Children of ten and over want a robot that they build themselves and then watch walk, indoors from batteries and outdoors from sunlight alone. We are a toy maker with our own production lines and toolroom, and we need a snap-together solar walking robot for an existing range of space models. The child is the assembler. The pieces arrive loose, go together by hand, and come apart again because the same pieces also build the range's rolling models. The powered pieces must therefore drive wheels as well as legs.

The robot walks on a smooth table and must not fall over at any point of its step. It runs from ordinary household cells or from its solar panel. Both may be plugged in at once, and neither may feed the other. The range already has a small rechargeable pack, which must plug in without an adapter.

| Need | Target or limit |
|---|---|
| Volume | 100,000 kits a year |
| Size, standing, with movable pieces in any position | 170 mm high, 160 mm wide, 160 mm deep at most |
| Mass with cells | 140 g at most |
| Supply | 3 V from cells, or full sun alone |
| Walking pace on cells | 200 mm a minute or more |
| Side slope without falling | 5° |
| Aiming the solar panel | 70° or more by hand, and it stays where it is set |
| Speed in the rolling models | 0.2 m/s or more |
| Building | by hand, without screws, wet glue or soldering by the child; 20 rebuilds |
| Safety | IEC 62115; cells reached only with a tool |
| Rechargeable pack | three-way JST PH plug, 2.0 mm pitch, middle way to the motor supply |

The designer's answer:

## What the step demands

I design for 120 g, or 1.18 N. Each sole must rise and swing, and the shaft that moves it does two jobs. Lifting the whole toy on a 6 mm lever takes 1.18 × 6 = 7 mN m. Dragging one foot with half the weight, at a friction of 0.4 and a lever of 12 mm, takes 3 mN m. The sum, 10 mN m, adds two peaks that fall at different moments, but leaves out friction in the journals and links, which has to be measured.

The harder case is sunlight. A panel small enough for the robot's back gives about 50 mA, so the gearing must be chosen for the panel and not for the cells.

## Legs that lift, and a third support

| Choice | Option | Result |
|---|---|---|
| Leg | Swings 12° each way on a fixed pivot | A sole 53 mm below lifts only 53 × (1 − cos 12°) = 1.2 mm; both feet drag alike and the toy marks time |
| Leg | **Rides on a crank pin, slides on a fixed peg** | The sole runs round an oval about 22 mm long and 12 mm high |
| Balance | Stands on one foot at a time | With legs 61 mm apart, each foot must reach past the centre line, where the two collide |
| Balance | **Two feet and trailing wheels** | Allows narrow feet; balance still to be shown |

The crank throw is 5.5 mm and the guide peg stands 26 mm above the shaft, which gives atan(5.5/26) = 12° of swing. The cranks are half a turn apart. The soles differ in height by up to 12 mm over 61 mm, so the body leans by up to 11° onto one foot. That foot grips while the other slides forward. It is a shuffle, and I estimate 10 mm of advance per turn.

Two 12 mm tail wheels run 50 mm behind the crank shaft, 13 mm apart. A wider track would steady the toy further but take load off the foot that drives.

## One motor, two gearboxes

A 6 × 12 mm coreless motor gives 0.35 mN m at stall and 12,000 rpm at 3 V. After fuse and diode, I count on 2.6 V.

| Gearing to the crank | Stall on cells | In full sun | Verdict |
|---|---|---|---|
| Four stages, 98:1 | 19 mN m | 6.6 mN m | Fails in sun |
| **Five stages, 313:1** | 0.303 × 313 × 0.9⁵ = 56 mN m | 0.35 × 50/170 × 313 × 0.9⁵ = 19 mN m | Both exceed 10 mN m |

The speed is 10,400/313 = 33 rpm unloaded.

A single box would make the rolling models carry the leg gearing too. I split the train instead. The upper box holds three stages of module 0.4 and ends at a wheel axle, 30.7:1. The lower box adds two stages of module 0.6 and the cranks. In the walking form the 14 mm wheels spin about 40 mm above the table.

At stall the last mesh carries 56/10.2 = 5.5 N. On a 2.4 mm face that is 5.5/(2.4 × 0.6 × 0.3) = 13 MPa, against about 25 MPa for acetal in repeated bending. The force at a crank pin is 56/5.5 = 10 N. Its overhang raises the load on the nearer journal to about 13 N, or 13/(6 × 2.7) = 0.8 MPa. That is light, but ABS on ABS wears, so a running test must show whether the crank discs have to be acetal.

## Joining the boxes without screws

A mesh crosses the joint between the boxes, so the joint must locate as well as hold. A pilot with 0.05 mm of room on each side sets the boxes fore and aft. On each flank a 13 mm arm, 1.2 mm thick, catches a window by 0.7 mm. Its strain is 1.5 × 1.2 × 0.7/13² = 0.75%. The barb's underside slopes 15°, which draws the seam shut. A button on each arm releases it.

Elsewhere, pegs and blades enter seats with small crush ribs, at 0.1 mm of interference. The ribs take up moulding scatter without splitting the boss.

## Cells in the chest

Two AA cells weigh 46 g against 23 g for AAA, which would bring the toy to 143 g and over the limit. The AAA holder is 52 mm long and the legs leave only about 43 mm between them, so it lies across the chest. This puts weight high up, which leaves the balance open.

The chest shell locks with two springy hooks deep inside the base. Only a small screwdriver from behind reaches them.

The panel sits behind the head on a post. Two forks pinch its 2.2 mm hinge pin by 0.1 mm, and it tilts through 80°.

## Leads and board

A board in the backpack carries two three-way sockets that face different ways. The circuit gives each source its own Schottky diode, though neither is in the model yet, and a 0.2 A resettable fuse sits between the cells. The middle pins lie on the motor rail for the rechargeable pack. Windows of 8.6 × 5.2 mm pass each lead with its plug on. The panel's leads hang in a loop, for slack in the tilt. There is no switch; the toy runs while a source is plugged in.

## Materials and processes at 100,000 a year

| Pieces | Material | Process | What it asks of the shape |
|---|---|---|---|
| Housings, cranks, links, wheel hubs, landing gear, legs, arms, chest, head, wings, panel frame and the other plastic pieces except gears | ABS | Injection moulding | Walls mostly 1.2 to 1.5 mm, 1° draft, 0.6° on ribs |
| Gears | Acetal | Injection moulding | Gates on sunk faces, never on a tooth |
| Pins, axles, hexagon shaft | Steel C10C | Cold heading from wire | Chamfered ends, small heads and collars |
| Tyres, pads | Foam | Die cutting | Flat outlines, 3 mm thick |
| Board | FR4 | Etched, drilled, soldered | One copper side |
| Motor, panel, holder, cells, connectors | – | Bought | – |

One handed pair of mouldings serves as both feet and elbows, which saves two moulds. The waist plate swivels on a tight bar.

## Building and service

1. Lay the geared axle, gears and pins in the left upper half. Close it with the right half, which carries the motor and board, then add the wheels and waist plate.
2. Build the lower box round its shafts and landing gear. Press on the cranks half a turn apart, snap on the drum cover and latch the boxes together.
3. Hang and cap the slotted links, then add the leg links, shells and feet.
4. Add the dome, the battery module with the head, the wings and the arms.
5. Fit the solar module and plug in.

For new cells, the chest shell comes off with the head on it.

## Check against the brief

| Target | Verdict |
|---|---|
| 100,000 a year | Not shown yet: the processes suit long runs, but cavities and cycle times have to be worked out |
| 170 × 160 × 160 mm | Met: about 148 × 136 × 122 mm; 142 mm deep with the waist plate folded forward |
| 140 g | Met by estimate: 120 g |
| 3 V cells or sun alone | Cells met, 56 against 10 mN m. Sun to be tested: 19 mN m before friction in motor and links is a thin margin, and if it stalls the panel must give more current |
| 200 mm/min | To be tested: 33 × 10 = 330 unloaded, and the stride depends on the table's grip |
| 5° side slope | Not shown, nor is standing at every point of the step: the centre of mass has to be worked out at the full 11° lean plus the slope, then tested. If it falls outside the feet and tail wheels, their track must widen |
| Panel 70°, stays set | Range met, 80°; holding to be tested |
| 0.2 m/s rolling | 339 rpm on 14 mm wheels is 0.25 m/s unloaded; to be tested under load |
| By hand, 20 rebuilds | No screws or wet glue, and the motor comes soldered to its board. Rebuilds to be tested: crush ribs wear, the gears' press fits need a firm push, and the drum cover's clasps are short and stiff. Bending 0.5 mm would strain them by 1.5 × 1.1 × 0.5/1.9² = 23%, so they must grow longer unless a sum shows that the cover's rim yields instead |
| Tool for the cells | Met by the hooks; the IEC 62115 tests remain to be done |
| Rechargeable pack | Met: sockets and middle pins match |
| Sources kept apart | By one diode each in the circuit; both must still be chosen and placed on the board |

Some weak spots stay open. The walk relies on friction, so a slippery table shortens the stride; if the brief's smooth table does so too, the bare ABS feet need a grippier sole. The latches catch by only 0.7 mm, so the mouldings must hold about 0.1 mm there. The wheels keep spinning while the toy walks.

design.py (build123d, millimetres) builds the pieces and their assembly, and ends with product, the parts list, where each made piece names the folder of its shop programs. Its other words: bodies: what moves as one, the first standing still; joins: how the copies of a body hold; joints: a tree, each at 0 in the pose drawn; stops: copies that meet at the end of a range; loops: pins that close a linkage; couples: gears, screws, belts and cables; rolls: how it runs on the floor; cables: drawn only; order: each copy with the way it comes from, and how far; show: about six seconds of the product at work; along: threaded on before the wire is fixed; yearly: how many are made in a year; spec: the ratings, loads, sizes and flows of such a product; drives: what moves each axis; balances: it walks, flies, swims or balances. Part 1 of 3:

FILE: design.py
"""Space Mech: the walking form of a snap-together solar toy kit. One motor, two gearboxes, two slotted-link legs.

The robot faces -y and its left is +x. An outline is a list of corners (u, v) or (u, v, radius):
(y, z) across x, (x, z) across y, (x, y) across z.
"""
from functools import cache
from math import acos, atan2, cos, degrees, hypot, pi, radians, sin, sqrt, tan

from build123d import *


def box(u0, u1, v0, v1, r=0):
    return [(u0, v0, r), (u1, v0, r), (u1, v1, r), (u0, v1, r)]


def around(at, width, height, r=0):
    return box(at[0] - width / 2, at[0] + width / 2, at[1] - height / 2, at[1] + height / 2, r)


def disc(at, d):
    return [(*at, d / 2)]


def polar(start, length, angle):
    return start[0] + length * cos(radians(angle)), start[1] + length * sin(radians(angle))


def both_sides(half):
    """The whole of an outline that is symmetric about u = 0."""
    return half + [(-u, *rest) for u, *rest in half[::-1] if u]


def turned(corners, angle, at=(0, 0)):
    return [(*polar(at, hypot(u, v), angle + degrees(atan2(v, u))), *r) for u, v, *r in corners]


def flipped(corners):
    return [(-u, *rest) for u, *rest in corners]


def other_side(corners):
    return [(u, -v, *r) for u, v, *r in corners]


def polygon(at, across_flats, sides=6):
    return [polar(at, across_flats / 2 / cos(pi / sides), 360 * k / sides) for k in range(sides)]


def stroke(a, b, width):
    """A straight bar from a to b."""
    return turned(box(0, hypot(b[0] - a[0], b[1] - a[1]), -width / 2, width / 2), degrees(atan2(b[1] - a[1], b[0] - a[0])), a)


# ---- Mouldings in general
WALL = 1.2
SKIN = 1.4  # shells that carry recesses
RECESS = 0.35  # depth of window seats
LINE, LINE_DEPTH = 0.4, 0.25  # panel lines
DRAFT, RIB_DRAFT, CROWN_DRAFT = 1, 0.6, 2
DRAFT_RISE = tan(radians(DRAFT))
GRIP, LONG_SIDE = 2.9, 4.2  # length of a plug-in joint, without draft; a side of it that takes two ribs
FIRM, RIB_R, SEAT_PLAY = 0.1, 0.4, 0.03  # interference on crush ribs and in friction hinges; a rib's radius; room beside it
KNURL_TIGHT, PINION_TIGHT, PLUG_TIGHT = 0.06, 0.04, 0.04  # interference on a knurl's crests, on the motor's shaft, and of a plug in its socket
PLAY, SHAFT_PLAY, SLIP, PIN_PLAY = 0.2, 0.12, 0.1, 0.07  # clearance of what runs on plastic and on steel, of what slips in, and of a gear pin
PILOT_PLAY, HALVES_GRIP = 0.05, 4.3  # room at each side of a pilot; depth of the seats that hold two gearbox halves together
LEAD = 0.3  # lead-in chamfer
SINK = 0.5  # how far a feature starts inside the wall that carries it
FAR = 40  # beyond the piece
CORNER, EDGE_ROUND = 0.5, 1.5
CENTRE = (0, 0)
SIDES, HANDS = (1, -1), ((1, list), (-1, flipped))  # left and right, and what each does to an outline
ARCH = [(1, 0), (0.97, 0.88), (0.72, 1.16)]  # control points of a hull's flank, as parts of its half width and height
PEG_D, BOSS_D, PEG_BOSS_D, SOCKET_BOSS_D, CORE_D = 2, 4, 3.6, 4.3, 1.8
PIVOT_D, PIVOT_BORE, PIVOT_SHOULDER = 4.4, 2.2, 6.4
CAP_D, CAP_T, CAP_STEM, CAP_ROUND = 7, 1.2, 2.6, 0.4

# ---- Walking linkage: each leg rides on a crank pin and slides on a guide peg
CRANK_Z = 27
PEG_RISE = 26  # guide peg over the crank shaft
THROW = 5.5
SWING = degrees(atan2(THROW, PEG_RISE))  # each leg's lean while the crank pins are level
PIN_DROP = hypot(THROW, PEG_RISE)
CRANK_X, CRANK_D, CRANK_T, CRANK_NOTCHES, CRANK_NOTCH = 12.5, 22, 1.6, 24, (1.2, 1.1)
JOURNAL_D, JOURNAL_BOSS_D, HUB_D, CRANK_HUB_X = 6, 8.6, 5.6, 4
SHOULDER_X, COUPLER_X, COUPLER_T, CAP_X = 14.6, 14.8, 2.5, 17.5
COUPLER_WIDTH = 8.6
STANDOFF, STANDOFF_WALL, STANDOFF_CORE = around((0, -14.5), 2.6, 6, 0.4), 1.7, 0.4

# ---- Gear train, 313 to 1
FINE, COARSE = 0.4, 0.6  # modules of the upper and the lower gearbox
PINION_TEETH, COMPOUND_TEETH, AXLE_TEETH, IDLER_TEETH, OUTPUT_TEETH = 10, 32, 30, 30, 34
PRESSURE_ANGLE, SHIFT, THINNING = 20, 0.35, 0.08  # shift and thinning in modules
IDLER_WAY, AXLE_WAY, SECOND_WAY, FIRST_WAY, MOTOR_WAY = 46, 64, 125, 165, 200  # direction from each axis to the next faster one
IDLER_AT = polar(CENTRE, COARSE * (OUTPUT_TEETH + PINION_TEETH) / 2, IDLER_WAY)  # from the crank shaft
AXLE_AT = polar((IDLER_AT[0], IDLER_AT[1] - PEG_RISE), COARSE * (IDLER_TEETH + PINION_TEETH) / 2, AXLE_WAY)  # from the guide peg
SECOND_AT = polar(AXLE_AT, FINE * (AXLE_TEETH + PINION_TEETH) / 2, SECOND_WAY)
FIRST_AT = polar(SECOND_AT, FINE * (COMPOUND_TEETH + PINION_TEETH) / 2, FIRST_WAY)
MOTOR_AT = polar(FIRST_AT, FINE * (COMPOUND_TEETH + PINION_TEETH) / 2, MOTOR_WAY)
RATIO = OUTPUT_TEETH * IDLER_TEETH * AXLE_TEETH * COMPOUND_TEETH**2 / PINION_TEETH**5
MOTOR_X, MOTOR_PINION_X, FIRST_X, SECOND_X, AXLE_GEAR_X, BLUE_X, IDLER_X, OUTPUT_X = 2, 2.4, 3, 5, 7, -5.6, -5, -2.2
MOTOR_PINION_WIDTH, COMPOUND_WIDTH, COMPOUND_LENGTH, AXLE_GEAR_WIDTH, BLUE_WIDTH = 2.8, 1.5, 4.3, 1.8, 3.6
IDLER_WIDTH, IDLER_LENGTH, OUTPUT_WIDTH, GEAR_HUB = 2.2, 5.6, 2.4, 2.9
GEAR_WEB, IDLER_RECESS, OUTPUT_RECESS = 1.2, (8, 13.4), (HUB_D, 15.8)
OUTPUT_HUB = [side * (CRANK_HUB_X - SLIP) - OUTPUT_X for side in (-1, 1)]
GATE_WELL = 0.3  # each gear is gated on a sunk face, where the stubs touch nothing
COMPOUND_RECESS, AXLE_RECESS, MOTOR_PINION_WELL_D, BLUE_WELL_D, OUTPUT_WELL_D = (BOSS_D, 9.4), (BOSS_D, 8.6), 2.4, 3.9, 4.7
PIN_D, PIN_LENGTH, UPPER_PIN_X, IDLER_PIN_X, PIN_BOSS_D = 1.5, 16, -4.5, -10, 3.9
AXLE_D, AXLE_LENGTH, SHAFT_CHAMFER, AXLE_BOSS_D, AXLE_RELIEF_D = 2, 35, 0.3, 4.8, 2.5
KNURL_D, AXLE_COLLAR_D = 2.1, 2.4
AXLE_SEATS = [(BLUE_X, BLUE_X + BLUE_WIDTH), (AXLE_GEAR_X + GEAR_HUB, AXLE_GEAR_X)]  # each from its lead-in to the collar
HEX_AF, HEX_LENGTH, HEX_CHAMFER = 2.5, 26, 0.5
MOTOR_D, MOTOR_LENGTH, MOTOR_SHAFT_D, MOTOR_SHAFT_LENGTH, MOTOR_TAG = 6, 12, 0.8, 3.4, (1.2, 0.6, 1.3)  # coreless motor, type 612
MOTOR_BORE, MOTOR_BORE_DEPTH, MOTOR_EDGE = 0.84, 11, 0.2
MOTOR_VOLTS, MOTOR_RPM, MOTOR_STALL, MESH_EFFICIENCY = 3, 12000, 0.00035, 0.9  # stall in N m
RAIL_VOLTS = 2.6  # two cells, less the fuse and the diode
WHEEL_X, TYRE_D, TYRE_BORE, FOAM_T, RIM_D, RIM_BORE, RIM_FLANGE = 14.1, 14, 8, 3, 9, 6.8, (10.4, 1)
HUB_CAP, SPOKE_WIDTH = 1, 1

# ---- Upper gearbox, about the guide peg
UPPER_HALF, UPPER_FRONT, BOX_REAR, UPPER_BOTTOM, UPPER_TOP, UPPER_ROUND = 13.6, -14, 24, -9.5, 13.5, 2.5
UPPER_IN = UPPER_HALF - WALL
UPPER_SIDE = box(UPPER_FRONT, BOX_REAR, UPPER_BOTTOM - 6, UPPER_TOP, 3.5)
UPPER_PEGS = [(-9, 8.5), (18.6, 8.5)]
SIDE_PLATE = box(-5, 7.6, -3.6, 7, 1.5)
SIDE_RIBS = [box(-11, -6.5, 10, 11.2, 0.3), box(-11, -6.5, 4.4, 5.6, 0.3)]
SIDE_RIB_X, SIDE_SEAM = 15.6, box(-11.3, -5.5, 2.6, 3.1)
SIDE_VENT, SIDE_SEAT, SIDE_BOSS = box(9.2, 15.6, 6.4, 8), box(9.2, 15.6, 3.2, 4.8, 0.3), disc((-8.6, -5.6), 4.6)
BELT_LINES = [box(-16, -5.6, -2.2, -1.7), box(16, 25, 1.2, 1.7)]
UPPER_FLOOR_END = -0.5  # open behind this, for the idler
LATCH_Y, LATCH_SLIT, LATCH_CATCH, LATCH_GAP = (0.5, 6), 1.2, 0.8, 0.15
LATCH_ROOT, LATCH_BARB, LATCH_TOP = 5.5, 18.5, 21  # heights over the crank shaft; the arm bends 0.7 with 0.8% of strain
LATCH_WEDGE = 15  # the barb's underside slopes: its tip clears the window's sill, and its root meets it and keeps the seam shut
BUTTON_AT, BUTTON_SIZE, BUTTON_X = (2.8, 14), (4.2, 4), 14.5  # on the latch, clear of guide peg, crank disc and tyre
PILOT_Y, PILOT_RISE, PILOT_GUIDE = (18.4, 21.4), 4.5, box(16, 23.2, -9.1, -4.6)  # sets the two gearboxes fore and aft, beside the mesh that joins them
CRADLE_D, CRADLE_X, MOTOR_SEAT, MOTOR_STOP_D, TAG_ROOM_D, LEAD_SLOT = 8.9, -1, 2.6, 2.2, 4.6, (3.4, 4)
NOSE_ROOM_D, FIRST_WHEEL_ROOM_D = 5.7, 14
PACK_HALF, PACK_REAR = 8.6, 28.9  # the box at the back that holds the board; its sockets stand out, so that fingers get round the plugs
PACK_SIDE = box(20, PACK_REAR, -8.3, 12.9, 2)
PACK_HOOD, PACK_HOOD_HALF, PACK_HOOD_FLOOR = box(27, 32.6, 3.3, 9.6, 1), 5.6, 4.7  # covers the side socket's legs
BOARD_SIZE, BOARD_AT = (14.4, 18.2, 1.2), (25, 2.3)
RAIL_Z, RAIL_HEIGHT = (-3.7, 11.3), 1.3
DOME_PEG_Y, DOME_PEG = 8.5, (2.8, 3)
SWIVEL_AT, SWIVEL_D, SWIVEL_RANGE = (-12.2, -10.7), 2, [-4, 91.5]
SWIVEL_LEDGE, SWIVEL_PINCH_X, SWIVEL_HALF = box(-14.5, -9.9, -11.5, -8.9, 0.3), 5.4, 7.4

# ---- Lower gearbox, about the crank shaft
LOWER_HALF, DRUM_D, DRUM_ROUND, SEAM_Z = 12.3, 29, 3, -1.2
LOWER_IN = LOWER_HALF - WALL
LOWER_TOP = PEG_RISE + UPPER_BOTTOM
LOWER_SIDE = [(-9.5, -4), (9, -4), (BOX_REAR, 6, 4), (BOX_REAR, LOWER_TOP + 5), (-9.5, LOWER_TOP + 5)]
NECK_HALF, NECK_SIDE = 7.4, box(-12.6, -6.9, 6.5, PEG_RISE + SWIVEL_AT[1] - (SWIVEL_D + SLIP) / 2, 0.3)
CHEEK = both_sides([(6.2, 0), (4, -5.2)])  # carries the journal below the seam
LOWER_PEGS = [(-4.5, 13.6), (21.6, 13.6), (21.6, 6.6)]
SEAM_GAP, SEAM_GAP_X = box(-16, -10.5, -3, 0.1), 5.5
CLASP_HALF = 3.8
CLASP = [(13.8, 1.2), (16.2, 0.4, 0.5), (16.2, -4.2, 0.4), (15.1, -4.2), (14.45, -3.1), (14.45, -2.6), (15.1, -2.6), (15.1, SEAM_Z), (13.8, SEAM_Z)]
COVER_RIM, COVER_LIP, COVER_LEG = SEAM_Z - SLIP / 2, (14.95, -2.45), (4, 5.2, 16, -4.1)

# ---- Landing gear, about the crank shaft: the lower gearbox's halves close over its T-shaped head
TAIL_HEAD_Y, TAIL_HEAD_Z, TAIL_HEAD_HALF = (BOX_REAR + PLAY, 26.4), (5, 14.8), 5.8
TAIL_HEAD = box(*TAIL_HEAD_Y, *TAIL_HEAD_Z, CORNER)
TAIL_BLOCK, TAIL_BLOCK_HALF = box(20, 28.4, 3.4, 16.3, 0.6), 7.2
TAIL_WHEEL_D, TAIL_WHEEL_T, TAIL_WHEEL_RECESS, TAIL_Y, TAIL_RAKE = 12, 2.8, (4.6, 9.2), 50, 38
TAIL_HALF, TAIL_HUB_D = 8, 5.4  # two wheels steady the lean; a wider track would unload the foot that drives
TAIL_HUB_HALF = TAIL_HALF - TAIL_WHEEL_T - PLAY
TAIL_AT = (TAIL_Y, TAIL_WHEEL_D / 2 - CRANK_Z)
TAIL_AXLE_X, TAIL_AXLE_HEAD = (WALL / 2, TAIL_HALF + PLAY), (3.6, 0.8)  # from its tip to under its head
TAIL_LEG = [(TAIL_HEAD_Y[0] + SINK, TAIL_HEAD_Z[1] - SLIP, LEAD), (TAIL_HEAD_Y[0] + SINK, 1, 6),
            *turned([(-3.8, -3.8, 3.4), (3.8, -3.8, 3.4)], TAIL_RAKE, TAIL_AT), (32, TAIL_HEAD_Z[1] - SLIP, 1.5)]
TAIL_LEG_T = 3.4

# ---- Dome, about the middle of its base
DOME_D, DOME_SKIRT, DOME_RIM = 25.8, 4.8, (26.8, 1.4)
DOME_HEIGHT = DOME_SKIRT + DOME_D / 2
EAR, EAR_X = both_sides([(5.6, 0), (5.3, 8.8, 5.2)]), 14
DOME_BAND, DOME_BAND_RISE = 2.2, 0.6
DOME_SOCKET_DEPTH = 10
NECK_D, NECK_TOP, NECK_PLUG, NECK_GRIP = 10, 18.5, around(CENTRE, 7, 5, 1), 3.9

# ---- Waist plate, about its swivel
WAIST_FRONT, WAIST_BACK, WAIST_TOP, WAIST_RELIEF = -11.8, -3.3, 40, 0.4
WAIST_SIDE = [(WAIST_FRONT, 0), (WAIST_FRONT, WAIST_TOP - 0.1, 2.5), (0, WAIST_TOP + 0.2), (0, 0)]
WAIST = both_sides([(0, 7, 4), (7, 9.5), (8.6, 12.8), (13, 15.8, 1), (13, WAIST_TOP, 0.8), (8, WAIST_TOP, 0.8), (8, 22.2), (0, 16.8, 1)])
WAIST_WEB, WAIST_WEB_Y = both_sides([(0, 16), (8.6, 21.5), (8.6, 29), (0, 22.6, 2.5)]), -6.4
WAIST_RIM = both_sides([(0, 14.4), (1, 14.4), (1.5, 16.1), (9.4, 21.4), (9.4, 24.6), (12.6, 27), (12.6, 28.7), (8.4, 28.7), (8.4, 22), (0, 16.4)])
WAIST_STEP, WAIST_FIN = box(7, 14, 29.2, 30.2), box(5.7, 6.9, 10, 16.4, 0.4)
WAIST_CORE = both_sides([(0, 8.4, 2), (6, 10.6), (7.8, 14.6), (11.8, 17), (11.8, 38, 0.5), (9.2, 38, 0.5), (9.2, 21.5), (0, 15.4, 1)])
SWIVEL_ARM = box(SWIVEL_HALF + PLAY, 10.5, -1.2, 1.2, 0.4)
ROD_AT, ROD_D, ROD_TOP, BALL_D = (9.9, -4.1), 2.6, 15.5, 4.4

# ---- Leg, about the guide peg, with z along the slot and x from the leg's middle
LEG_X, LEG_HALF, LEG_FLARE = 30.5, 8.4, 1.2
LEG_NOSE = [(6, 0, 2.2), (7.9, 4.2, 3), (8, 6), (LEG_HALF, 6)]  # half the section: x, and depth under the crest
LEG_ARC_AT, LEG_ARC_R = (47.3, 14.2), 77.8
RING_DEPTH, RING_START, RING_SWEEP = 30, -120, 100
LEG_KNEE = [(-38, -1.4), (-8.3, 26)]  # the sloping face above the knee
LEG_UNDER_KNEE = [*LEG_KNEE, (30, 59), (30, -60), (-38, -60)]
LEG_SIDE = [*LEG_KNEE, (-4.7, 25.4), (-9.2, 14.4, 12), (-9.3, 5.2, 6), (-6.3, -6.5, 6), (-7.3, -16.8, 2),
            (10.5, -33.6), (9.8, -35.2), (12, -37.3), (-7, -45.4), (-38, -45.4)]
LEG_FRONT, LEG_FLOOR, LEG_BACK = -35, -17, -14.4
LEG_OPENING = both_sides([(1.7, -31), (1.7, -26.2), (5.35, -26.2, 2), (5.35, -8.1, 1.5), (2.25, -7.1), (2.25, 18)])
LEG_CHANNEL = both_sides([(3, -30.6), (3, -27.6), (10, -27.6), (10, -6.4), (3.6, -5.6), (3.6, 15.6)])
LEG_WINDOW, LEG_NOTCH = box(-4, 4, 15.6, 21), box(-1.7, 1.7, 23.4, 28)
LEG_LUG, LEG_LUG_Y = box(2.4, 4.3, 11.6, 15.3, 0.3), -25
LEG_SEATS, LEG_SEAT_END = [box(3.5, 9, -5.6, 3.6, 1), box(2.4, 9, -33.4, -28, 0.8), box(2.4, 9, -39.6, -34.4, 0.8)], 2.8
LEG_LINES = [*(box(4.8, 9, z, z + LINE) for z in (-11.5, -15, -21)), *(box(2, 4, z, z + LINE) for z in (0.4, -4.6))]
FLANK_LINE_X, FLANK_LINE_Z, FLANK_LINE_RUN = (8.2, 12), (5.6, 1, -4.6, -8, -18.4, -25, -30.2), 25
LINK_PEGS, LINK_PEG_D = [4, -20], 2.8
LINK_RIM, LINK_FACE = -1.5, 5.6
LINK_SIDE = [(-14.3, 7.5, 2), (-8, 7.5, 2), (-6.5, 3.6, 1), (3.2, 3.6, 2), (5.8, -8, 14), (5.4, -19.5, 5),
             (-0.5, -22.5, 1), (5, -33, 2), (-1, -35.5, 2), (-14.3, -22.5, 2)]

# ---- Foot and elbow, about the root of the strut
FOOT_AT = (-22, -27)  # on the leg
HOOD = [(-0.6, -0.2, 1.3), (-0.5, -16, 1.4), (9.9, -25, 1.2), (15.7, -19.3, 1.2), (3.2, -0.2, 1.3)]
HOOD_IN, HOOD_OUT, STRUT_T = -4.2, 5.8, GRIP
HOOD_SKIN = [(HOOD_IN, 0.05), (-STRUT_T / 2, 0), (4.1, 0.1), (HOOD_OUT, 1.1)]  # x, and how far the wall lies inside the outline
HOOD_ROOM = [(HOOD_IN, 1.1), (3.8, 1.25), (HOOD_OUT - WALL, 1.7)]
STRUT_BACK = LEG_FLOOR - FOOT_AT[0]
STRUT = [(0.6, -0.9), (1.3, 10.4, 2), (-6.5, 25.4, 0.4), (-3, 28.6, 0.4), (STRUT_BACK, 28.6), (STRUT_BACK, -3.6)]
STRUT_TONGUES = [(0.5, 4), (18, 24)]
STRUT_EYE_AT = (0.2, 21.8)
HOOD_PEG = around((3.5, -9.4), 2.8, 3.8, 0.4)
ELBOW_AT, ELBOW_TURN = (45.2, 3.3, 80.8), -8

# ---- Chest, about the middle of its underside
CHEST_Z = CRANK_Z + PEG_RISE + UPPER_TOP + NECK_TOP
CHEST_R, CHEST_Y, CHEST_HEIGHT = 34.3, 1.3, 20.6
CHEST_SECTION = [(0, -0.3), (19, 0.7, 30), (CHEST_R, 3.2, 4.4), (CHEST_R, 17.3, 6), (24, 20.9, 30)]
CHEST_RIM, CHEST_REAR = -2.5, 12.4
ROOF_TAIL = both_sides([(25.9, CHEST_RIM), (24.4, CHEST_REAR)])
MOUTH_Z, MOUTH_END = (7.7, 11.6), (27.4, 1.9)
GRILLE_BARS, GRILLE_PITCH, GRILLE_LEAN, GRILLE_BAR = 6, 5.2, 0.8, 1.1
PORT, PORTHOLE = [(8.5, 12.8, 2.3), (14.2, 12.8, 2.6), (13.8, 18.6, 0.6), (8.5, 16.6, 1.9)], disc((6, 14.3), 2.6)
INTAKE = box(16.8, 23.4, 13, 15.6, 1.2)
CHEST_SEATS = [box(25.2, 28.3, 14.2, 16.6, 0.9), box(28.9, 31.2, 14.4, 16.6, 0.6),
               *(box(a, b, 13.8, 16.7, 0.7) for a, b in ((-3.9, 2.6), (-8.9, -4.8), (-14, -9.8), (-20.5, -14.9))),
               *(box(a, b, 3.6, 5.3, 0.5) for a, b in ((-19, -10.2), (-9.3, -3.4), (-2.5, 5.8), (6.7, 13.2), (24, 28), (28.7, 30.8)))]
CHEST_SLOTS = [box(a, b, 3.9, 4.8, 0.3) for a, b in ((14.2, 16.7), (17.4, 18.3), (18.8, 19.7), (20.4, 22.8))]
BROW_SLOTS = [box(10.6, 11.6, 17.8, 19), box(14, 16.6, 17.8, 19, 0.3)]
DECK_R, DECK_Z, DECK_LINE_X = 30.8, 18.1, [(-29.4, -19.5), (-9.4, 9.4), (19.5, 29.4)]  # a fine step round the roof, in three lengths
CHEST_LINES = [*(around((x, 7.1), LINE, 1.8) for x in (-15, -8.8, 1.1, 11.1, 15.8, 22.8)), *(around((x, 16.6), LINE, 2.2) for x in (18.3, 22.5)),
               *(around((x, 12.3), LINE, 2.2) for x in (5.6, 18, 22))]
CHEST_LINES_Y = -17
ROOF_STRIPS = [box(10.6, 11.4, -21, 9), box(13.4, 16.6, -17.5, -9, 0.6), box(13.4, 14.2, -7.5, 9)]
ROOF_HATCH = both_sides([(7.5, -12.5, 1), (6, -21, 3)])
ROOF_LUG, ROOF_LUG_HEIGHT, ROOF_LUG_NOTCH = box(20, 24.6, -4.5, 2.5, 0.8), 1.8, box(21.1, 22.2, -5, -2)
FACET_X, FACET_Y, FACET_Z = 32.3, -14, (5.7, 12.9)
PULL_TAB, PULL_TAB_T = box(32, 37.7, 8.4, 12.5, 0.5), 1.8
SHELL_PEG_AT, SHELL_BOSS, SHELL_BOSS_Y = (30, 14.8), box(28.4, FAR, 13.1, 16.5), -22
# Two hooks lock the shell over the cells. Each lies deep in a tower, where only a small screwdriver frees it (IEC 62115)
HOOK_X, HOOK_Z, HOOK_Y, HOOK_NECK_X, HOOK_TRAVEL = (27.9, 29.7), (5.9, 11.4), (-11.5, 3.4), 28.6, 1
HOOK_RAMP = [(27.7, 0.2), (29, 3.6), (27.7, 3.6)]
HOLDER_SIZE, HOLDER_AT, HOLDER_WALL, HOLDER_ROUND = (52, 25, 13), (0, -2.1, 4), 1.2, 1
CELL_D, CELL_LENGTH, CELL_CAP, CELL_ROUND, CELL_PITCH = 10.3, 44.3, (3.7, 1.2), 0.45, 11.6  # IEC R03 (AAA)
CELL_BAY, CONTACT_STUD_D, CONTACT_SPRING_D, CONTACT_SPRING_TAPER = 10.9, 3, 6, 15
CELL_Z = HOLDER_WALL + CELL_BAY / 2
HOLDER_TOP, HOLDER_RIB = HOLDER_AT[2] + HOLDER_SIZE[2], (17.15, 18.85)
ROOF_RIB, ROOF_RIB_Y, FLOOR_RIB = box(*HOLDER_RIB, HOLDER_TOP - SLIP, FAR), -24.6, box(*HOLDER_RIB, -5, 6.5)
PAD_X, PAD_Z, PAD_BED, PAD_SEAT_D, PAD_SEAT_DEPTH = (-10, 0, 10), 8.7, box(-15.2, 15.2, 3.5, 13.8, 0.5), 7.5, 1.1
PLUG_WAY = (8.6, 5.2)  # a window that passes a lead with its plug on
LEAD_WAY_AT, LEAD_CLIP_Z, LEAD_CLIP_HEIGHT = (-20.5, 8), (0.8, 3.6), 4.4
BASE_PLATE, BASE_OUTLINE = (CHEST_REAR + SLIP, CHEST_REAR + SLIP + SKIN), box(-27, 27, 0.3, 20.5)
TOWER_WALL, TOWER_OUT = 31.4, 34.3
TOWER = box(26.3, TOWER_OUT, 0.2, CHEST_HEIGHT, 0.6)
TOWER_CORE, TOWER_FACE_T = box(27.6, TOWER_WALL, 1.5, 19.3, 0.5), 2.6
HOOK_NOTCH = box(TOWER[0][0], HOOK_NECK_X, CHEST_RIM, CHEST_RIM + TOWER_FACE_T + PILOT_PLAY)
CLIP = [(26.6, 20), (34.2, 20), (34.2, 26), (33.2, 27.4), (27.6, 27.4), (26.6, 26)]
CLIP_BORE, CLIP_SLOT = disc((30.4, 24), 4.6), box(29.1, 31.7, 21.3, 29)
SIDE_WALL = [(13, 4), (24, 8, 2), (30.2, 14, 2), (30.2, 20.8, 2), (13, 27.3)]  # carries the wing
SHELF, SHELF_Y = both_sides([(6, 0), (6, 2.7), (21, 2.7), (21, HOLDER_AT[2])]), -6
SHELF_CORE, SHELF_CORE_Y, NECK_NOTCH = box(-4.6, 4.6, WALL, HOLDER_AT[2] - WALL), 4, box(-6.4, 6.4, -2, 2.5)
SPARE_SOCKET, SPARE_SOCKET_Y, SPARE_SOCKET_STEM = ((0, 24.6), 6.4, 3.4), 9, box(-2, 2, 20, 22.5)

# ---- Head, about the middle of its base
SKULL = ((-11, 5.5, 4.4), (-7, 5.9, 5.8), (-3, 6.2, 7.1), (1, 6.4, 7.8), (4, 5.9, 7), (6.5, 4.4, 4.9), (8.5, 2.2, 2))  # y, half width, height
SKULL_PLAN, SKULL_TOP = box(-9, 9, -9.6, 7.4), 12
CREST, CREST_RISE = box(-2.3, 2.3, -10.3, 5, 0.6), 1.3
BROW, BROW_SEAT, BROW_SEAT_Y = 2.9, box(-1.1, 1.1, 3.9, 5.4, 0.3), -9.9
VISOR = box(-4, 4, -2, BROW, 1.3)
CHEEK_PLATE, CHEEK_RISE = [(-7.4, -0.5), (-6.6, 2.6, 1), (-3.8, 4, 2), (0.6, 4.8, 1), (1.4, -0.5)], 0.3
TEMPLE_SLOT = [(3.1, -6.2, 0.3), (3.9, -6.2, 0.3), (4.3, -1.4, 0.3), (3.5, -1.4, 0.3)]
FACE, FACE_FRONT, FACE_BACK = box(-3.7, 3.7, 0, BROW - PLAY, 1.1), -8.2, -5.8
EYE_AT, EYE_D, EYE_RISE, EYE_ROUND = (2.3, 1.35), 2.3, 0.9, 0.7
TONGUE_HALF, TONGUE_END, KEY_HALF, KEY_TOP = 2, -2.4, 1, 4.7  # the face plate pins the helmet to the chest
KEY_BOSS = box(-2.2, 2.2, -11, FACE_BACK + 1.1)
FACE_SOCKET, KEY_SOCKET = (box(-half, half, FACE_FRONT, FACE_BACK) for half in (TONGUE_HALF, KEY_HALF))
HEAD_Z = CHEST_Z + CHEST_HEIGHT

# ---- Shoulder, about its upper peg
SHOULDER_AT = (35, 7, 103)
SHANK = [(-5.2, -1.6, 1.6), (-2.6, -2.8, 0.2), (-7.2, -3.6, 1.7), (-6.4, -8.5, 8), (-1.6, -16.5, 3), (-1.4, -20.6, 1.7), (4.6, -24.2, 2),
         (9, -21.5, 2), (7.5, -13, 6), (11, -3, 6), (18, 3.4, 2), (12, 13, 3), (7.4, 18.4, 5), (-3, 15.5, 8), (-4.4, 8, 6)]
SHANK_X, SHANK_ROUND = 5.9, 1.3
ANKLE = [(-3.6, 3, 5), (9, 0.5, 14), (20.6, 1.6, 3), (22.6, 6.6, 3), (8, 19.1, 6), (-2.4, 14.5, 6)]
ANKLE_ROOF, ANKLE_X, ANKLE_ROUND = ((-3, 7.2), 13), 16, 2.4  # the roof's point and slope
ANKLE_BOSS_AT, ANKLE_BOSS_D, ANKLE_BOSS_RISE, ANKLE_BOSS_FOOT = (11, 7.5), 8.8, 1.3, 0.3
ANKLE_SLOTS, ANKLE_SLOT_FLOOR = [stroke((1.6, 6.2), (4.6, 11), 1.9), stroke((17.1, 2.7), (19.3, 6.5), 1.7)], 2
SOLE_AT, SOLE_TURN, SOLE_LENGTH, CUFF_ENDS = (10.5, 26.5), -26, 30, (1, -16)
CUFF_SOLE = [(-0.7, -3), (0, 8, 4), (9, 12.6, 14), (19.5, 14.6, 10), (29.4, 10.5, 4), (30.6, -3)]  # (along the sole, x)
CUFF_FOOT = [(3.1, -3), (3.8, 7.2, 4), (11, 12, 14), (20, 13.9, 9), (27, 10, 4), (28.2, -3)]
CUFF_SIDE = [(-3, 0), (-3, -7.6), (22, -14.2, 3), (33, -12), (33, 0)]  # (along the sole, across it)
CUFF_SEAM, SHANK_SEAM = stroke((-2, -5.2), (23, -11.8), 0.5), box(-5.5, -4, 8.5, 8.9)
TOE_TABS, TOE_X = [box(-4, 1, -1.3, -0.1, 0.3), box(-4, 2, -5.1, -3.9, 0.3)], 5
TOE_POST, TOE_POST_X = box(-2.6, 1.5, -4.2, -1), 3.6
SHOULDER_PEGS, SHOULDER_PEG_D = [(0, 0), (0, -7.5)], 2.6
ANKLE_RING_AT, ANKLE_RING_D, ANKLE_RING_BORE, ANKLE_RING_X = (9.5, 7), 7.6, 5.2, (1, 14)

# ---- Forearm, about the middle of its rim: x along it, z outward
FOREARM_AT, FOREARM_SLOPE, FOREARM_ROLL, FOREARM_TOE = (53.4, 4, 69.9), 46.5, 16, 2.5
FOREARM = ((-34, 8.8, 5), (-27, 9.8, 7.5), (-20, 10.4, 9.8), (-10, 10.6, 11.9), (0, 10.6, 12.5),
           (10, 10.2, 11.7), (20, 9.2, 9.3), (30, 7.3, 4.8), (38, 4.6, 1.2))  # x, half width, height
FOREARM_PLAN, FOREARM_TOP, FOREARM_WALL = box(-30, 35.8, -14, 14), 16, 1.5
SPINE_GROOVE, SPINE_DEPTH = [(-16, -2.2), (7, -2.2), (13, -0.7), (13, 0.7), (7, 2.2), (-16, 2.2)], 1.8
TAIL_NOTCH = [(-33, -2.8), (-28.4, -2.8), (-26.4, -4.6, 1), (-22.4, -4.6, 1.5), (-22.4, 4.6, 1.5), (-26.4, 4.6, 1), (-28.4, 2.8), (-33, 2.8)]
TAIL_NOTCH_FLOOR, CROWN_Z, COCKPIT_SILL = 2.2, 14, 7
WING_SOCKET, WING_SOCKET_ROOT, WING_SOCKET_FLOOR, WING_SOCKET_TOP = around((-18.3, 0), 6, 5.4, 0.7), 6, 10.5, 15.2
COCKPIT, COCKPIT_KEEL = ((12.5, 3, 10.2), (16, 4.2, 12.4), (20, 4.4, 11.7), (24, 4, 9.3), (28, 2.8, 5.3)), 4.2
COCKPIT_PANES = [box(x, x + 2, y, y + 1.1, 0.3) for x in (15.6, 18.5, 21.4) for y in (0.4, 2.2)]
FOREARM_SEATS = [[(-25.4, 5.9, 0.4), (-16, 4.9, 0.4), (-16, 7.9, 0.4), (-25.4, 8.4, 0.4)],
                 [(12.5, 5.7, 0.4), (22, 5.4, 0.4), (22, 7.1, 0.4), (13.5, 7.8, 0.4)]]
FOREARM_SEAM, NOSE_SEAM = box(-2.9, -2.1, 1.2, 9.4), box(28.6, 29.1, -6.4, 6.4)
FOREARM_LINES = [box(-13.2, -12.8, 4.4, 12), *(box(x, x + LINE, 8.9, 12) for x in (-16.4, -20, -23.4))]
TAIL_RIB = box(-31, -15.5, 5.1, 6.5)
CANARD = [(-1.6, -8.5, 4.5, 9.5, 12.1), (0, -11.8, 7.4, 9.3, 12.5),
          (4.2, -8.8, 3.2, 9.1, 12.2), (5.6, -8, 2.4, 8.7, 10)]  # z, x from and to, y from and to
HAND_X, HAND_HALF, HAND_D = -34.6, 6.4, 2.6
HAND_STAY = box(HAND_X, -29.4, 3.6, 5.8)
BULKHEAD, BULKHEAD_FOOT = around((-15.5, 0), FOREARM_WALL, 30), 0.5
BLADE, BLADE_END, BLADE_RIB_X = around(CENTRE, 9, 2.4), -2.2, (-3, 0, 3)  # plugs into the elbow's strut; about the middle of the eye
BLADE_STAYS, BLADE_ROOT = [around((x, 0), WALL, 5.6) for x in (-1.6, 2.8)], 20

# ---- Wing, about its root: x along it
WING_AT, WING_SLOPE = (26.4, 21, 99), 33
WING_HALF = 8.3
WING_EDGE = [(-6.2, 3.4, 2.6), (8, 4), (19, WING_HALF), (66, WING_HALF), (67, 9.3), (75.4, 9.3, 0.6)]
WING_BAYS = [[(10, -2.4, 0.6), (19, -6.2, 0.6), (19, 6.2, 0.6), (10, 2.4, 0.6)], box(21, 43.5, -6.9, 6.9, 0.6), box(45.5, 67.5, -6.9, 6.9, 0.6)]
WING_FRAME, WING_ROOT, WING_WEB = 2.4, 4.6, 1.1
WING_SIDE = [(-8, -1), (80, -1), (80, WING_FRAME), (66, WING_FRAME), (20, WING_ROOT), (-8, WING_ROOT)]  # the frame deepens toward the pegs
WING_NUBS, WING_NUB_D = (35, 52.6), 2.4
WING_PEGS, WING_PEG_D, WING_BOSS_D, WING_CORE = (-3, 6), 4, 5.6, box(-0.6, 3.6, -2.2, 2.2, 0.6)
WING_LUGS, WING_LUG_HEIGHT = [box(68.6, 75, 3, 4.2, 0.3), box(68.6, 75, -4.2, -3, 0.3), box(73.8, 75, -3.6, 3.6)], 4.7

# ---- Solar module, about its hinge
HINGE_AT, HINGE_X, HINGE_D, HINGE_LENGTH, PANEL_TILT, TILT_RANGE = (18.5, 113.3), 11.2, 2.2, 8.9, 19, [-57.5, 23]
TRAY = both_sides([(0, -4.6, 60), (18.8, -2.6, 2.5), (22, 19, 90), (18.6, 43.6, 2.5), (0, 45.4, 60)])
TRAY_Z, TRAY_ROUND, BEZEL_TOP, BEZEL_LEAN = (-2.3, 1.6), 1, 3.9, 18
PANEL_SIZE, PANEL_Y = (33, 36, 2), 20.2
ARCH_X, ARCH_RISE, ARCH_R = 17.6, 1.6, 200  # the raised edge along each side of the bezel
BEZEL_SLOT, BEZEL_SLOT_DEPTH = around((9.9, -0.6), 4, 1.1, CORNER), 0.6
BEZEL_LINES = [*(around((x, -1.4), LINE, 8) for x in (-4.2, 4.2)), around((0, -1.4), 8.4, LINE)]
PANEL_STRIPS = 4
BEZEL_PEGS = [(-14, -0.4), (0, -1.4), (-10, 41.6), (10, 41.6)]
TRAY_GRIPS, TRAY_GRIP_RISE, TRAY_GRIP_DEPTH = [box(15, FAR, 7, 19), box(15, FAR, 30, 39)], 0.7, 2.4
BEARING_Y, ARM_SLOT_Y, KEEPER_HALF = (-2.8, 2.1), (-6, 1.8), 0.9
SPONGE, SPONGE_Y = (14, 7, FOAM_T), (9, 20, 31)
TRAY_WAY_AT, RETAINER_Y = (-11, 27), (15, 18.5)
RETAINER_GAP, RETAINER_HEIGHT = 1.6, 3
POST_HALF, ARM_T, KNUCKLE_D, POST_STEM_Y, POST_FOOT = 2.9, 4.4, 3, (-4.5, -1.2), -15.5
POST = [(-10.5, -6.9), (POST_STEM_Y[0], -6.9), (POST_STEM_Y[0], POST_FOOT), (POST_STEM_Y[1], POST_FOOT, 0.6), (POST_STEM_Y[1], -6, 0.6),
        (-5.1, -3.6), (-5.1, -0.6), (-6, 0.4), (-9.6, 0.4), (-10.5, -0.6)]
POST_ARM, POST_TONGUE, TONGUE_WALL = [(-1.1, 0.8), (-5.6, -4.4), (-1.8, -6.6), (1.1, -0.8)], (-14.4, -10.2), 1
POST_WINDOW, POST_WINDOW_Y = box(-1.8, 1.8, -4.2, -2.2), (-11, -6.5)

# ---- Plugs and sockets: JST PH, three ways, the outer two used
SOCKET_SIZE, SOCKET_WALL, PIN_PITCH, CONTACT_D, PLUG_HEAD = (7.9, 4.5, 6), 0.6, 2, 0.5, 2
UPRIGHT_Y, SIDE_Y, ROW_OFFSET, SIDE_MOUTH = -3, 4.3, 0.55, 6.25  # pin rows on the board; body off its row
SIDE_SOCKET_HEIGHT = 4.8  # S3B-PH-K, over the board
SOCKET_LEG, SIDE_SOCKET_HEEL, SIDE_SOCKET_HEEL_HEIGHT = 2.2, around((0, -0.3), SOCKET_SIZE[0], 2), 3
LEAD_D, MOTOR_LEAD_D = 0.9, 0.6
MOTOR_PADS, SOCKET_HOLE_D, PAD_HOLE_D = [(3, -7.4), (5.4, -7.4)], 0.75, 0.8


# ---- Features of a moulding. Each works in the open BuildPart, along the axis on which the mould opens.
def point(axis, u, v, level):
    return Vector({"x": (level, u, v), "y": (u, level, v), "z": (u, v, level)}[axis])


def sketch(axis, corners, level, inset=0):
    """An outline as a face, square to the axis at that level and moved inward by inset."""
    if len(corners) == 1:
        u, v, r = corners[0]
        return Face(Wire.make_circle(r - inset, Plane(point(axis, u, v, level), point(axis, 0, 1, 0), point(axis, 0, 0, 1))))
    spots = [complex(*c[:2]) for c in corners]
    sense = 1 if sum((a.conjugate() * b).imag for a, b in zip(spots, spots[1:] + spots[:1])) > 0 else -1
    stops = []
    for k, corner in enumerate(corners):
        before, after = (step / abs(step) for step in (spots[k] - spots[k - 1], spots[(k + 1) % len(spots)] - spots[k]))
        bend = atan2((after / before).imag, (after / before).real)
        inward = 1j * sense * (before + after) / abs(before + after)
        tip = spots[k] + inward * inset / cos(bend / 2)
        convex = 1 if bend * sense > 0 else -1
        r = max(corner[2] - convex * inset, 0.1) if len(corner) > 2 and corner[2] else 0
        run = r * tan(abs(bend) / 2)
        stops.append([point(axis, p.real, p.imag, level) for p in (tip - before * run, tip + convex * inward * r * (1 / cos(bend / 2) - 1), tip + after * run)])
    edges = []
    for (a, b, c), following in zip(stops, stops[1:] + stops[:1]):
        if (a - c).length > 1e-6:
            edges.append(Edge.make_three_point_arc(a, b, c))
        if (c - following[0]).length > 1e-6:
            edges.append(Edge.make_line(c, following[0]))
    return Face(Wire(edges))


def lofted(*faces):
    return Solid.make_loft([face.outer_wire() for face in faces], ruled=True)


def drafted(axis, corners, start, end, draft=DRAFT, edge=0, inset=0, roof=None):
    """A prism that narrows by its draft from start to end; its far face may slope (roof) and have a rounded edge."""
    solid = lofted(sketch(axis, corners, start, inset), sketch(axis, corners, end, inset + abs(end - start) * tan(radians(draft))))
    far = roof or Plane(point(axis, 0, 0, end), z_dir=point(axis, 0, 0, 1))
    if roof:
        solid = solid.split(roof, Keep.BOTTOM)
    return solid.fillet(edge, [e for e in solid.edges() if all(abs(far.to_local_coords(e @ t).Z) < 1e-4 for t in (0, 0.5, 1))]) if edge else solid


def pad(*sizes, **words):
    add(drafted(*sizes, **words))


def pocket(*sizes, **words):
    add(drafted(*sizes, **words), mode=Mode.SUBTRACT)


def peg(axis, corners, start, end, tight=0):
    """A plug without draft, with a lead-in at its end."""
    lead = LEAD if end > start else -LEAD
    loft([sketch(axis, corners, level, inset - tight / 2) for level, inset in ((start, 0), (end - lead, 0), (end, LEAD / 2))], ruled=True)


def seat_core(axis, corners, start, end, every=2, draft=0):
    """The room of a plug-in seat. The plug has play in it and is held by crush ribs, which take up the moulding's scatter
    without splitting the boss: one on each side (two on a long one), or on every second or third flat round a round plug.
    A deep seat has draft on its walls, but none on its ribs."""
    along, reach = point(axis, 0, 0, 1), RIB_R - FIRM / 2
    if len(corners) == 1:
        *at, r = corners[0]
        flats = 6 if 2 * r < BOSS_D else 12
        sharp = polygon(at, 2 * r, flats)
        places = [point(axis, *polar(at, r + reach, 360 * (k + 0.5) / flats), start) for k in range(1, flats, every)]
    else:
        sharp = [corner[:2] for corner in corners]
        places = [edge @ t for edge in sketch(axis, sharp, start, -reach).edges() for t in ((0.3, 0.7) if edge.length > LONG_SIDE else (0.5,))]
    ribs = [Face(Wire.make_circle(RIB_R, Plane(place, z_dir=along))) for place in places]
    if draft:
        return drafted(axis, sharp, end, start, -draft, inset=-SEAT_PLAY) - [Solid.extrude(rib, along * (end - start)) for rib in ribs]
    return Solid.extrude((sketch(axis, sharp, start, -SEAT_PLAY) - ribs).face(), along * (end - start))


def seat(*sizes, **words):
    add(seat_core(*sizes, **words), mode=Mode.SUBTRACT)


def lead_in(axis, at, d, mouth, way):
    """A countersink at the mouth of a seat for steel, so that the shaft presses the ribs aside and doesn't shave them."""
    pocket(axis, disc(at, d + 2 * LEAD), mouth, mouth + way * 3 * LEAD, 30)


def bore(axis, corners, start, end):
    """A hole or window without draft."""
    extrude(sketch(axis, corners, start), end - start, point(axis, 0, 0, 1), mode=Mode.SUBTRACT)


def prism(axis, corners, start, end, inset=0):
    return drafted(axis, corners, start, end, draft=0, inset=inset)


def engrave(axis, outlines, start, end, floor):
    """Recesses in a curved face, down to the smaller body floor; each outline is true halfway between start and end."""
    flare = abs(end - start) / 2 * tan(radians(RIB_DRAFT))
    add(Part([drafted(axis, corners, start, end, RIB_DRAFT, inset=-flare) for corners in outlines]) - floor, mode=Mode.SUBTRACT)


@cache
def hull(rows, inset=0, keel=-1):
    """A smooth arch along x through rows of (x, half width, height). It stands on z = keel, to be trimmed."""
    sections = []
    for x, half, height in rows:
        flank = [((half - inset) * across, keel + (height - inset - keel) * up) for across, up in ARCH]
        arch = Edge.make_bezier(*((x, y, z) for y, z in flank + flipped(flank[::-1])))
        sections.append(Wire([arch, Edge.make_line(arch @ 1, arch @ 0)]))
    return Solid.make_loft(sections)


def pivot(axis, at, start, end):
    """A hollow journal whose bore takes a retaining cap."""
    way = 1 if end > start else -1
    peg(axis, disc(at, PIVOT_D), start, end)
    seat(axis, disc(at, PIVOT_BORE), end, end - way * GRIP)


def mirrored(piece, about=Plane.YZ):
    with BuildPart() as twin:
        mirror(piece, about)
    return twin.part


def slope(axis, through, angle):
    """A plane whose height on the axis rises along y by the angle from the point (y, height)."""
    y, height = through
    rise = point(axis, 0, 0, 1)
    return Plane(rise * height + Vector(0, y, 0), z_dir=rise * cos(radians(angle)) - Vector(0, sin(radians(angle)), 0))


# ---- Gears and shafts, each along its own z
def teeth(module, count):
    """Involute outline with a tooth on +x. Pinions are shifted outward and wheels inward by the same amount."""
    shift, angle = SHIFT if count == PINION_TEETH else -SHIFT, radians(PRESSURE_ANGLE)
    pitch = module * count / 2
    base, tip, root = pitch * cos(angle), pitch + module * (1 + shift), pitch - module * (1.25 - shift)
    involute = lambda a: tan(a) - a
    half = lambda r: degrees((pi / 2 + 2 * shift * tan(angle) - THINNING) / count + involute(angle) - involute(acos(min(base / r, 1))))
    foot = max(base, root)
    edges = []
    for k in range(count):
        here, there = 360 * k / count, 360 * (k + 1) / count
        rising, falling = ([polar(CENTRE, r, here + side * half(r)) for r in (foot, (foot + tip) / 2, tip)] for side in (-1, 1))
        gap = [polar(CENTRE, r, a) for r, a in ((foot, here + half(foot)), (root, here + half(foot)), (root, there - half(foot)), (foot, there - half(foot)))]
        edges += [Edge.make_three_point_arc(*rising), Edge.make_line(rising[-1], falling[-1]), Edge.make_three_point_arc(*falling[::-1])]
        edges += [Edge.make_line(a, b) for a, b in zip(gap, gap[1:]) if a != b]
    return Face(Wire(edges))


def ring_recess(diameters, *spans):
    """Sinks a wheel's faces between its hub and its rim, from and to in z."""
    for start, end in spans:
        extrude(sketch("z", disc(CENTRE, diameters[1]), start) - sketch("z", disc(CENTRE, diameters[0]), start), end - start, (0, 0, 1), mode=Mode.SUBTRACT)


def web_recess(diameters, width):
    """Leaves a wheel its rim, its hub and a web in the middle."""
    depth = (width - GEAR_WEB) / 2
    ring_recess(diameters, (0, depth), (width - depth, width))


def hex_seat(start, end, ribs):
    """The hexagon shaft slips in and drives by its flats. Three short crush ribs, from and to in z, hold it and let it go home by hand."""
    seat("z", disc(CENTRE, HEX_AF), *ribs)
    for a, b in ((start, ribs[0]), (ribs[1], end)):
        if a < b:
            bore("z", polygon(CENTRE, HEX_AF + 2 * SEAT_PLAY), a, b)


def make_motor_pinion():
    with BuildPart() as pinion:
        extrude(teeth(FINE, PINION_TEETH), MOTOR_PINION_WIDTH, (0, 0, 1))
        bore("z", disc(CENTRE, MOTOR_SHAFT_D - PINION_TIGHT), 0, MOTOR_PINION_WIDTH)
        pocket("z", disc(CENTRE, MOTOR_SHAFT_D + LEAD), 0, LEAD, 35)
        bore("z", disc(CENTRE, MOTOR_PINION_WELL_D), MOTOR_PINION_WIDTH - GATE_WELL, MOTOR_PINION_WIDTH)
    return pinion.part


def make_compound_gear():
    with BuildPart() as gear:
        extrude(teeth(FINE, COMPOUND_TEETH), COMPOUND_WIDTH, (0, 0, 1))
        extrude(teeth(FINE, PINION_TEETH), COMPOUND_LENGTH, (0, 0, 1))
        ring_recess(COMPOUND_RECESS, (0, GATE_WELL))
        bore("z", disc(CENTRE, PIN_D + SHAFT_PLAY), 0, COMPOUND_LENGTH)
    return gear.part

def make_axle_gear():
    with BuildPart() as gear:
        extrude(teeth(FINE, AXLE_TEETH), AXLE_GEAR_WIDTH, (0, 0, 1))
        web_recess(AXLE_RECESS, AXLE_GEAR_WIDTH)
        pad("z", disc(CENTRE, BOSS_D), AXLE_GEAR_WIDTH, GEAR_HUB)
        bore("z", disc(CENTRE, KNURL_D - KNURL_TIGHT), 0, GEAR_HUB)
    return gear.part


def make_blue_pinion():
    with BuildPart() as pinion:
        extrude(teeth(COARSE, PINION_TEETH), BLUE_WIDTH, (0, 0, 1))
        bore("z", disc(CENTRE, KNURL_D - KNURL_TIGHT), 0, BLUE_WIDTH)
        bore("z", disc(CENTRE, BLUE_WELL_D), 0, GATE_WELL)
    return pinion.part


def make_idler_gear():
    with BuildPart() as gear:
        extrude(teeth(COARSE, IDLER_TEETH), IDLER_WIDTH, (0, 0, 1))
        web_recess(IDLER_RECESS, IDLER_WIDTH)
        extrude(teeth(COARSE, PINION_TEETH), IDLER_LENGTH, (0, 0, 1))
        bore("z", disc(CENTRE, PIN_D + SHAFT_PLAY), 0, IDLER_LENGTH)
    return gear.part


def make_output_gear():
    """Its hub reaches the hubs of both crank discs, so that it cannot wander out of mesh."""
    start, end = OUTPUT_HUB
    with BuildPart() as gear:
        extrude(teeth(COARSE, OUTPUT_TEETH), OUTPUT_WIDTH, (0, 0, 1))
        web_recess(OUTPUT_RECESS, OUTPUT_WIDTH)
        pad("z", disc(CENTRE, HUB_D), 0, start, RIB_DRAFT)
        pad("z", disc(CENTRE, HUB_D), OUTPUT_WIDTH, end, RIB_DRAFT)
        hex_seat(start, end, (0, OUTPUT_WIDTH))
        bore("z", disc(CENTRE, OUTPUT_WELL_D), start, start + GATE_WELL)
        lead_in("z", CENTRE, HEX_AF + LEAD, start + GATE_WELL, 1)
        lead_in("z", CENTRE, HEX_AF + LEAD, end, -1)
    return gear.part


def pin_profile(d, length, edge=SHAFT_CHAMFER, steps=()):
    """Half the section of a shaft with chamfered ends: (radius, z)."""
    r = d / 2
    return [(0, 0), (r - edge, 0), (r, edge), *steps, (r, length - edge), (r - edge, length), (0, length)]


def axle_profile():
    """Each gear slips over a plain end, is pressed onto its own knurl, and stops on the collar between the two."""
    left, right = ([(d / 2, AXLE_LENGTH / 2 + x) for d, x in ((AXLE_D, mouth), (KNURL_D, mouth + way * LEAD), (KNURL_D, stop), (AXLE_COLLAR_D, stop))]
                   for (mouth, stop), way in zip(AXLE_SEATS, SIDES))
    return pin_profile(AXLE_D, AXLE_LENGTH, steps=left + right[::-1])


def tail_axle_profile():
    (tip, neck), (head_d, head_t) = TAIL_AXLE_X, TAIL_AXLE_HEAD
    r, length = AXLE_D / 2, neck - tip
    return [(0, 0), (r - SHAFT_CHAMFER, 0), (r, SHAFT_CHAMFER), (r, length), (head_d / 2, length), (head_d / 2 - LEAD, length + head_t), (0, length + head_t)]


def hex_profile():
    return pin_profile(HEX_AF / cos(pi / 6) + SLIP, HEX_LENGTH, HEX_CHAMFER)


def round_shaft(profile):
    with BuildPart() as shaft:
        revolve(sketch("y", profile, 0), Axis.Z)
    return shaft.part


def make_gear_pin():
    return round_shaft(pin_profile(PIN_D, PIN_LENGTH))


def make_wheel_axle():
    return round_shaft(axle_profile())


def make_tail_axle():
    """A headed pin for each wheel. Its tip is knurled, with crests no larger than the shank, and bottoms in the leg."""
    return round_shaft(tail_axle_profile())


def make_hex_shaft():
    with BuildPart() as shaft:
        extrude(sketch("z", polygon(CENTRE, HEX_AF), 0), HEX_LENGTH, (0, 0, 1))
        revolve(sketch("y", hex_profile(), 0), Axis.Z, mode=Mode.INTERSECT)
    return shaft.part


def make_crank_disc():
    """Its hub is the journal, runs on into the gearbox for a long bearing on the hexagon, and bottoms on the shaft's end."""
    shoulder, mouth, floor = SHOULDER_X - CRANK_X, CRANK_HUB_X - CRANK_X, HEX_LENGTH / 2 - CRANK_X
    with BuildPart() as crank:
        with BuildSketch():
            Circle(CRANK_D / 2)
            with PolarLocations(CRANK_D / 2, CRANK_NOTCHES, 180 / CRANK_NOTCHES):
                Rectangle(*CRANK_NOTCH, mode=Mode.SUBTRACT)
        extrude(amount=CRANK_T)
        pad("z", disc(CENTRE, JOURNAL_D), 0, mouth, RIB_DRAFT, edge=LEAD)
        hex_seat(mouth, floor, (floor - GRIP, floor))
        lead_in("z", CENTRE, HEX_AF + LEAD, mouth, 1)
        pad("z", disc((-THROW, 0), PIVOT_SHOULDER), CRANK_T, shoulder)
        pivot("z", (-THROW, 0), shoulder, CAP_X - CRANK_X)
    return crank.part


def make_retaining_cap():
    with BuildPart() as cap:
        pad("z", disc(CENTRE, CAP_D), 0, CAP_T, edge=CAP_ROUND)
        peg("z", disc(CENTRE, PIVOT_BORE), 0, -CAP_STEM)
    return cap.part


def make_wheel_hub():
    """Its blind seat bottoms on the axle's end."""
    flange_d, flange_t = RIM_FLANGE
    width, floor = flange_t + FOAM_T, AXLE_LENGTH / 2 - WHEEL_X
    with BuildPart() as hub:
        pad("z", disc(CENTRE, flange_d), 0, flange_t)
        peg("z", disc(CENTRE, RIM_D), flange_t, width)
        pocket("z", disc(CENTRE, RIM_BORE), width, WALL)
        pad("z", disc(CENTRE, SOCKET_BOSS_D), WALL, floor + HUB_CAP)
        pad("z", around(CENTRE, RIM_BORE + SINK, SPOKE_WIDTH), WALL, floor)
        seat("z", disc(CENTRE, AXLE_D), 0, floor)
        lead_in("z", CENTRE, AXLE_D, 0, 1)
    return hub.part


def make_tyre():
    with BuildPart() as tyre:
        with BuildSketch():
            Circle(TYRE_D / 2)
            Circle(TYRE_BORE / 2, mode=Mode.SUBTRACT)
        extrude(amount=FOAM_T)
    return tyre.part


def make_round_pad():
    """Plain foam, the size of a tyre's core."""
    with BuildPart() as core:
        with BuildSketch():
            Circle(TYRE_BORE / 2)
        extrude(amount=FOAM_T)
    return core.part


def make_sponge():
    with BuildPart() as sponge:
        with BuildSketch():
            RectangleRounded(*SPONGE[:2], CORNER)
        extrude(amount=SPONGE[2])
    return sponge.part


# ---- Gearbox housings: halves that part at x = 0
def pin_boss(at, wall, face, pin_end):
    """Carries one end of a gear pin, which is captive between two blind bores, and limits the gear's end play."""
    foot = pin_end + (GRIP if face > pin_end else -GRIP)
    pad("x", disc(at, PIN_BOSS_D), wall, face, RIB_DRAFT)
    pocket("x", disc(at, PIN_D + LEAD), face, foot, RIB_DRAFT)
    bore("x", disc(at, PIN_D + PIN_PLAY), foot, pin_end)


def peg_boss(at, wall):
    pad("x", disc(at, PEG_BOSS_D), wall + PLAY, 0, RIB_DRAFT)
    peg("x", disc(at, PEG_D), 0, LEAD - HALVES_GRIP)


def socket_boss(at, wall):
    pad("x", disc(at, SOCKET_BOSS_D), -wall - PLAY, 0, RIB_DRAFT)
    seat("x", disc(at, PEG_D), 0, -HALVES_GRIP, draft=RIB_DRAFT)
    pocket("x", disc(at, CORE_D), -HALVES_GRIP, -wall, RIB_DRAFT)


def socket_window(y0, y1, z0, z1):
    pocket("x", box(y0, y1, z0, z1), 0, SOCKET_SIZE[0] / 2 + PLAY)
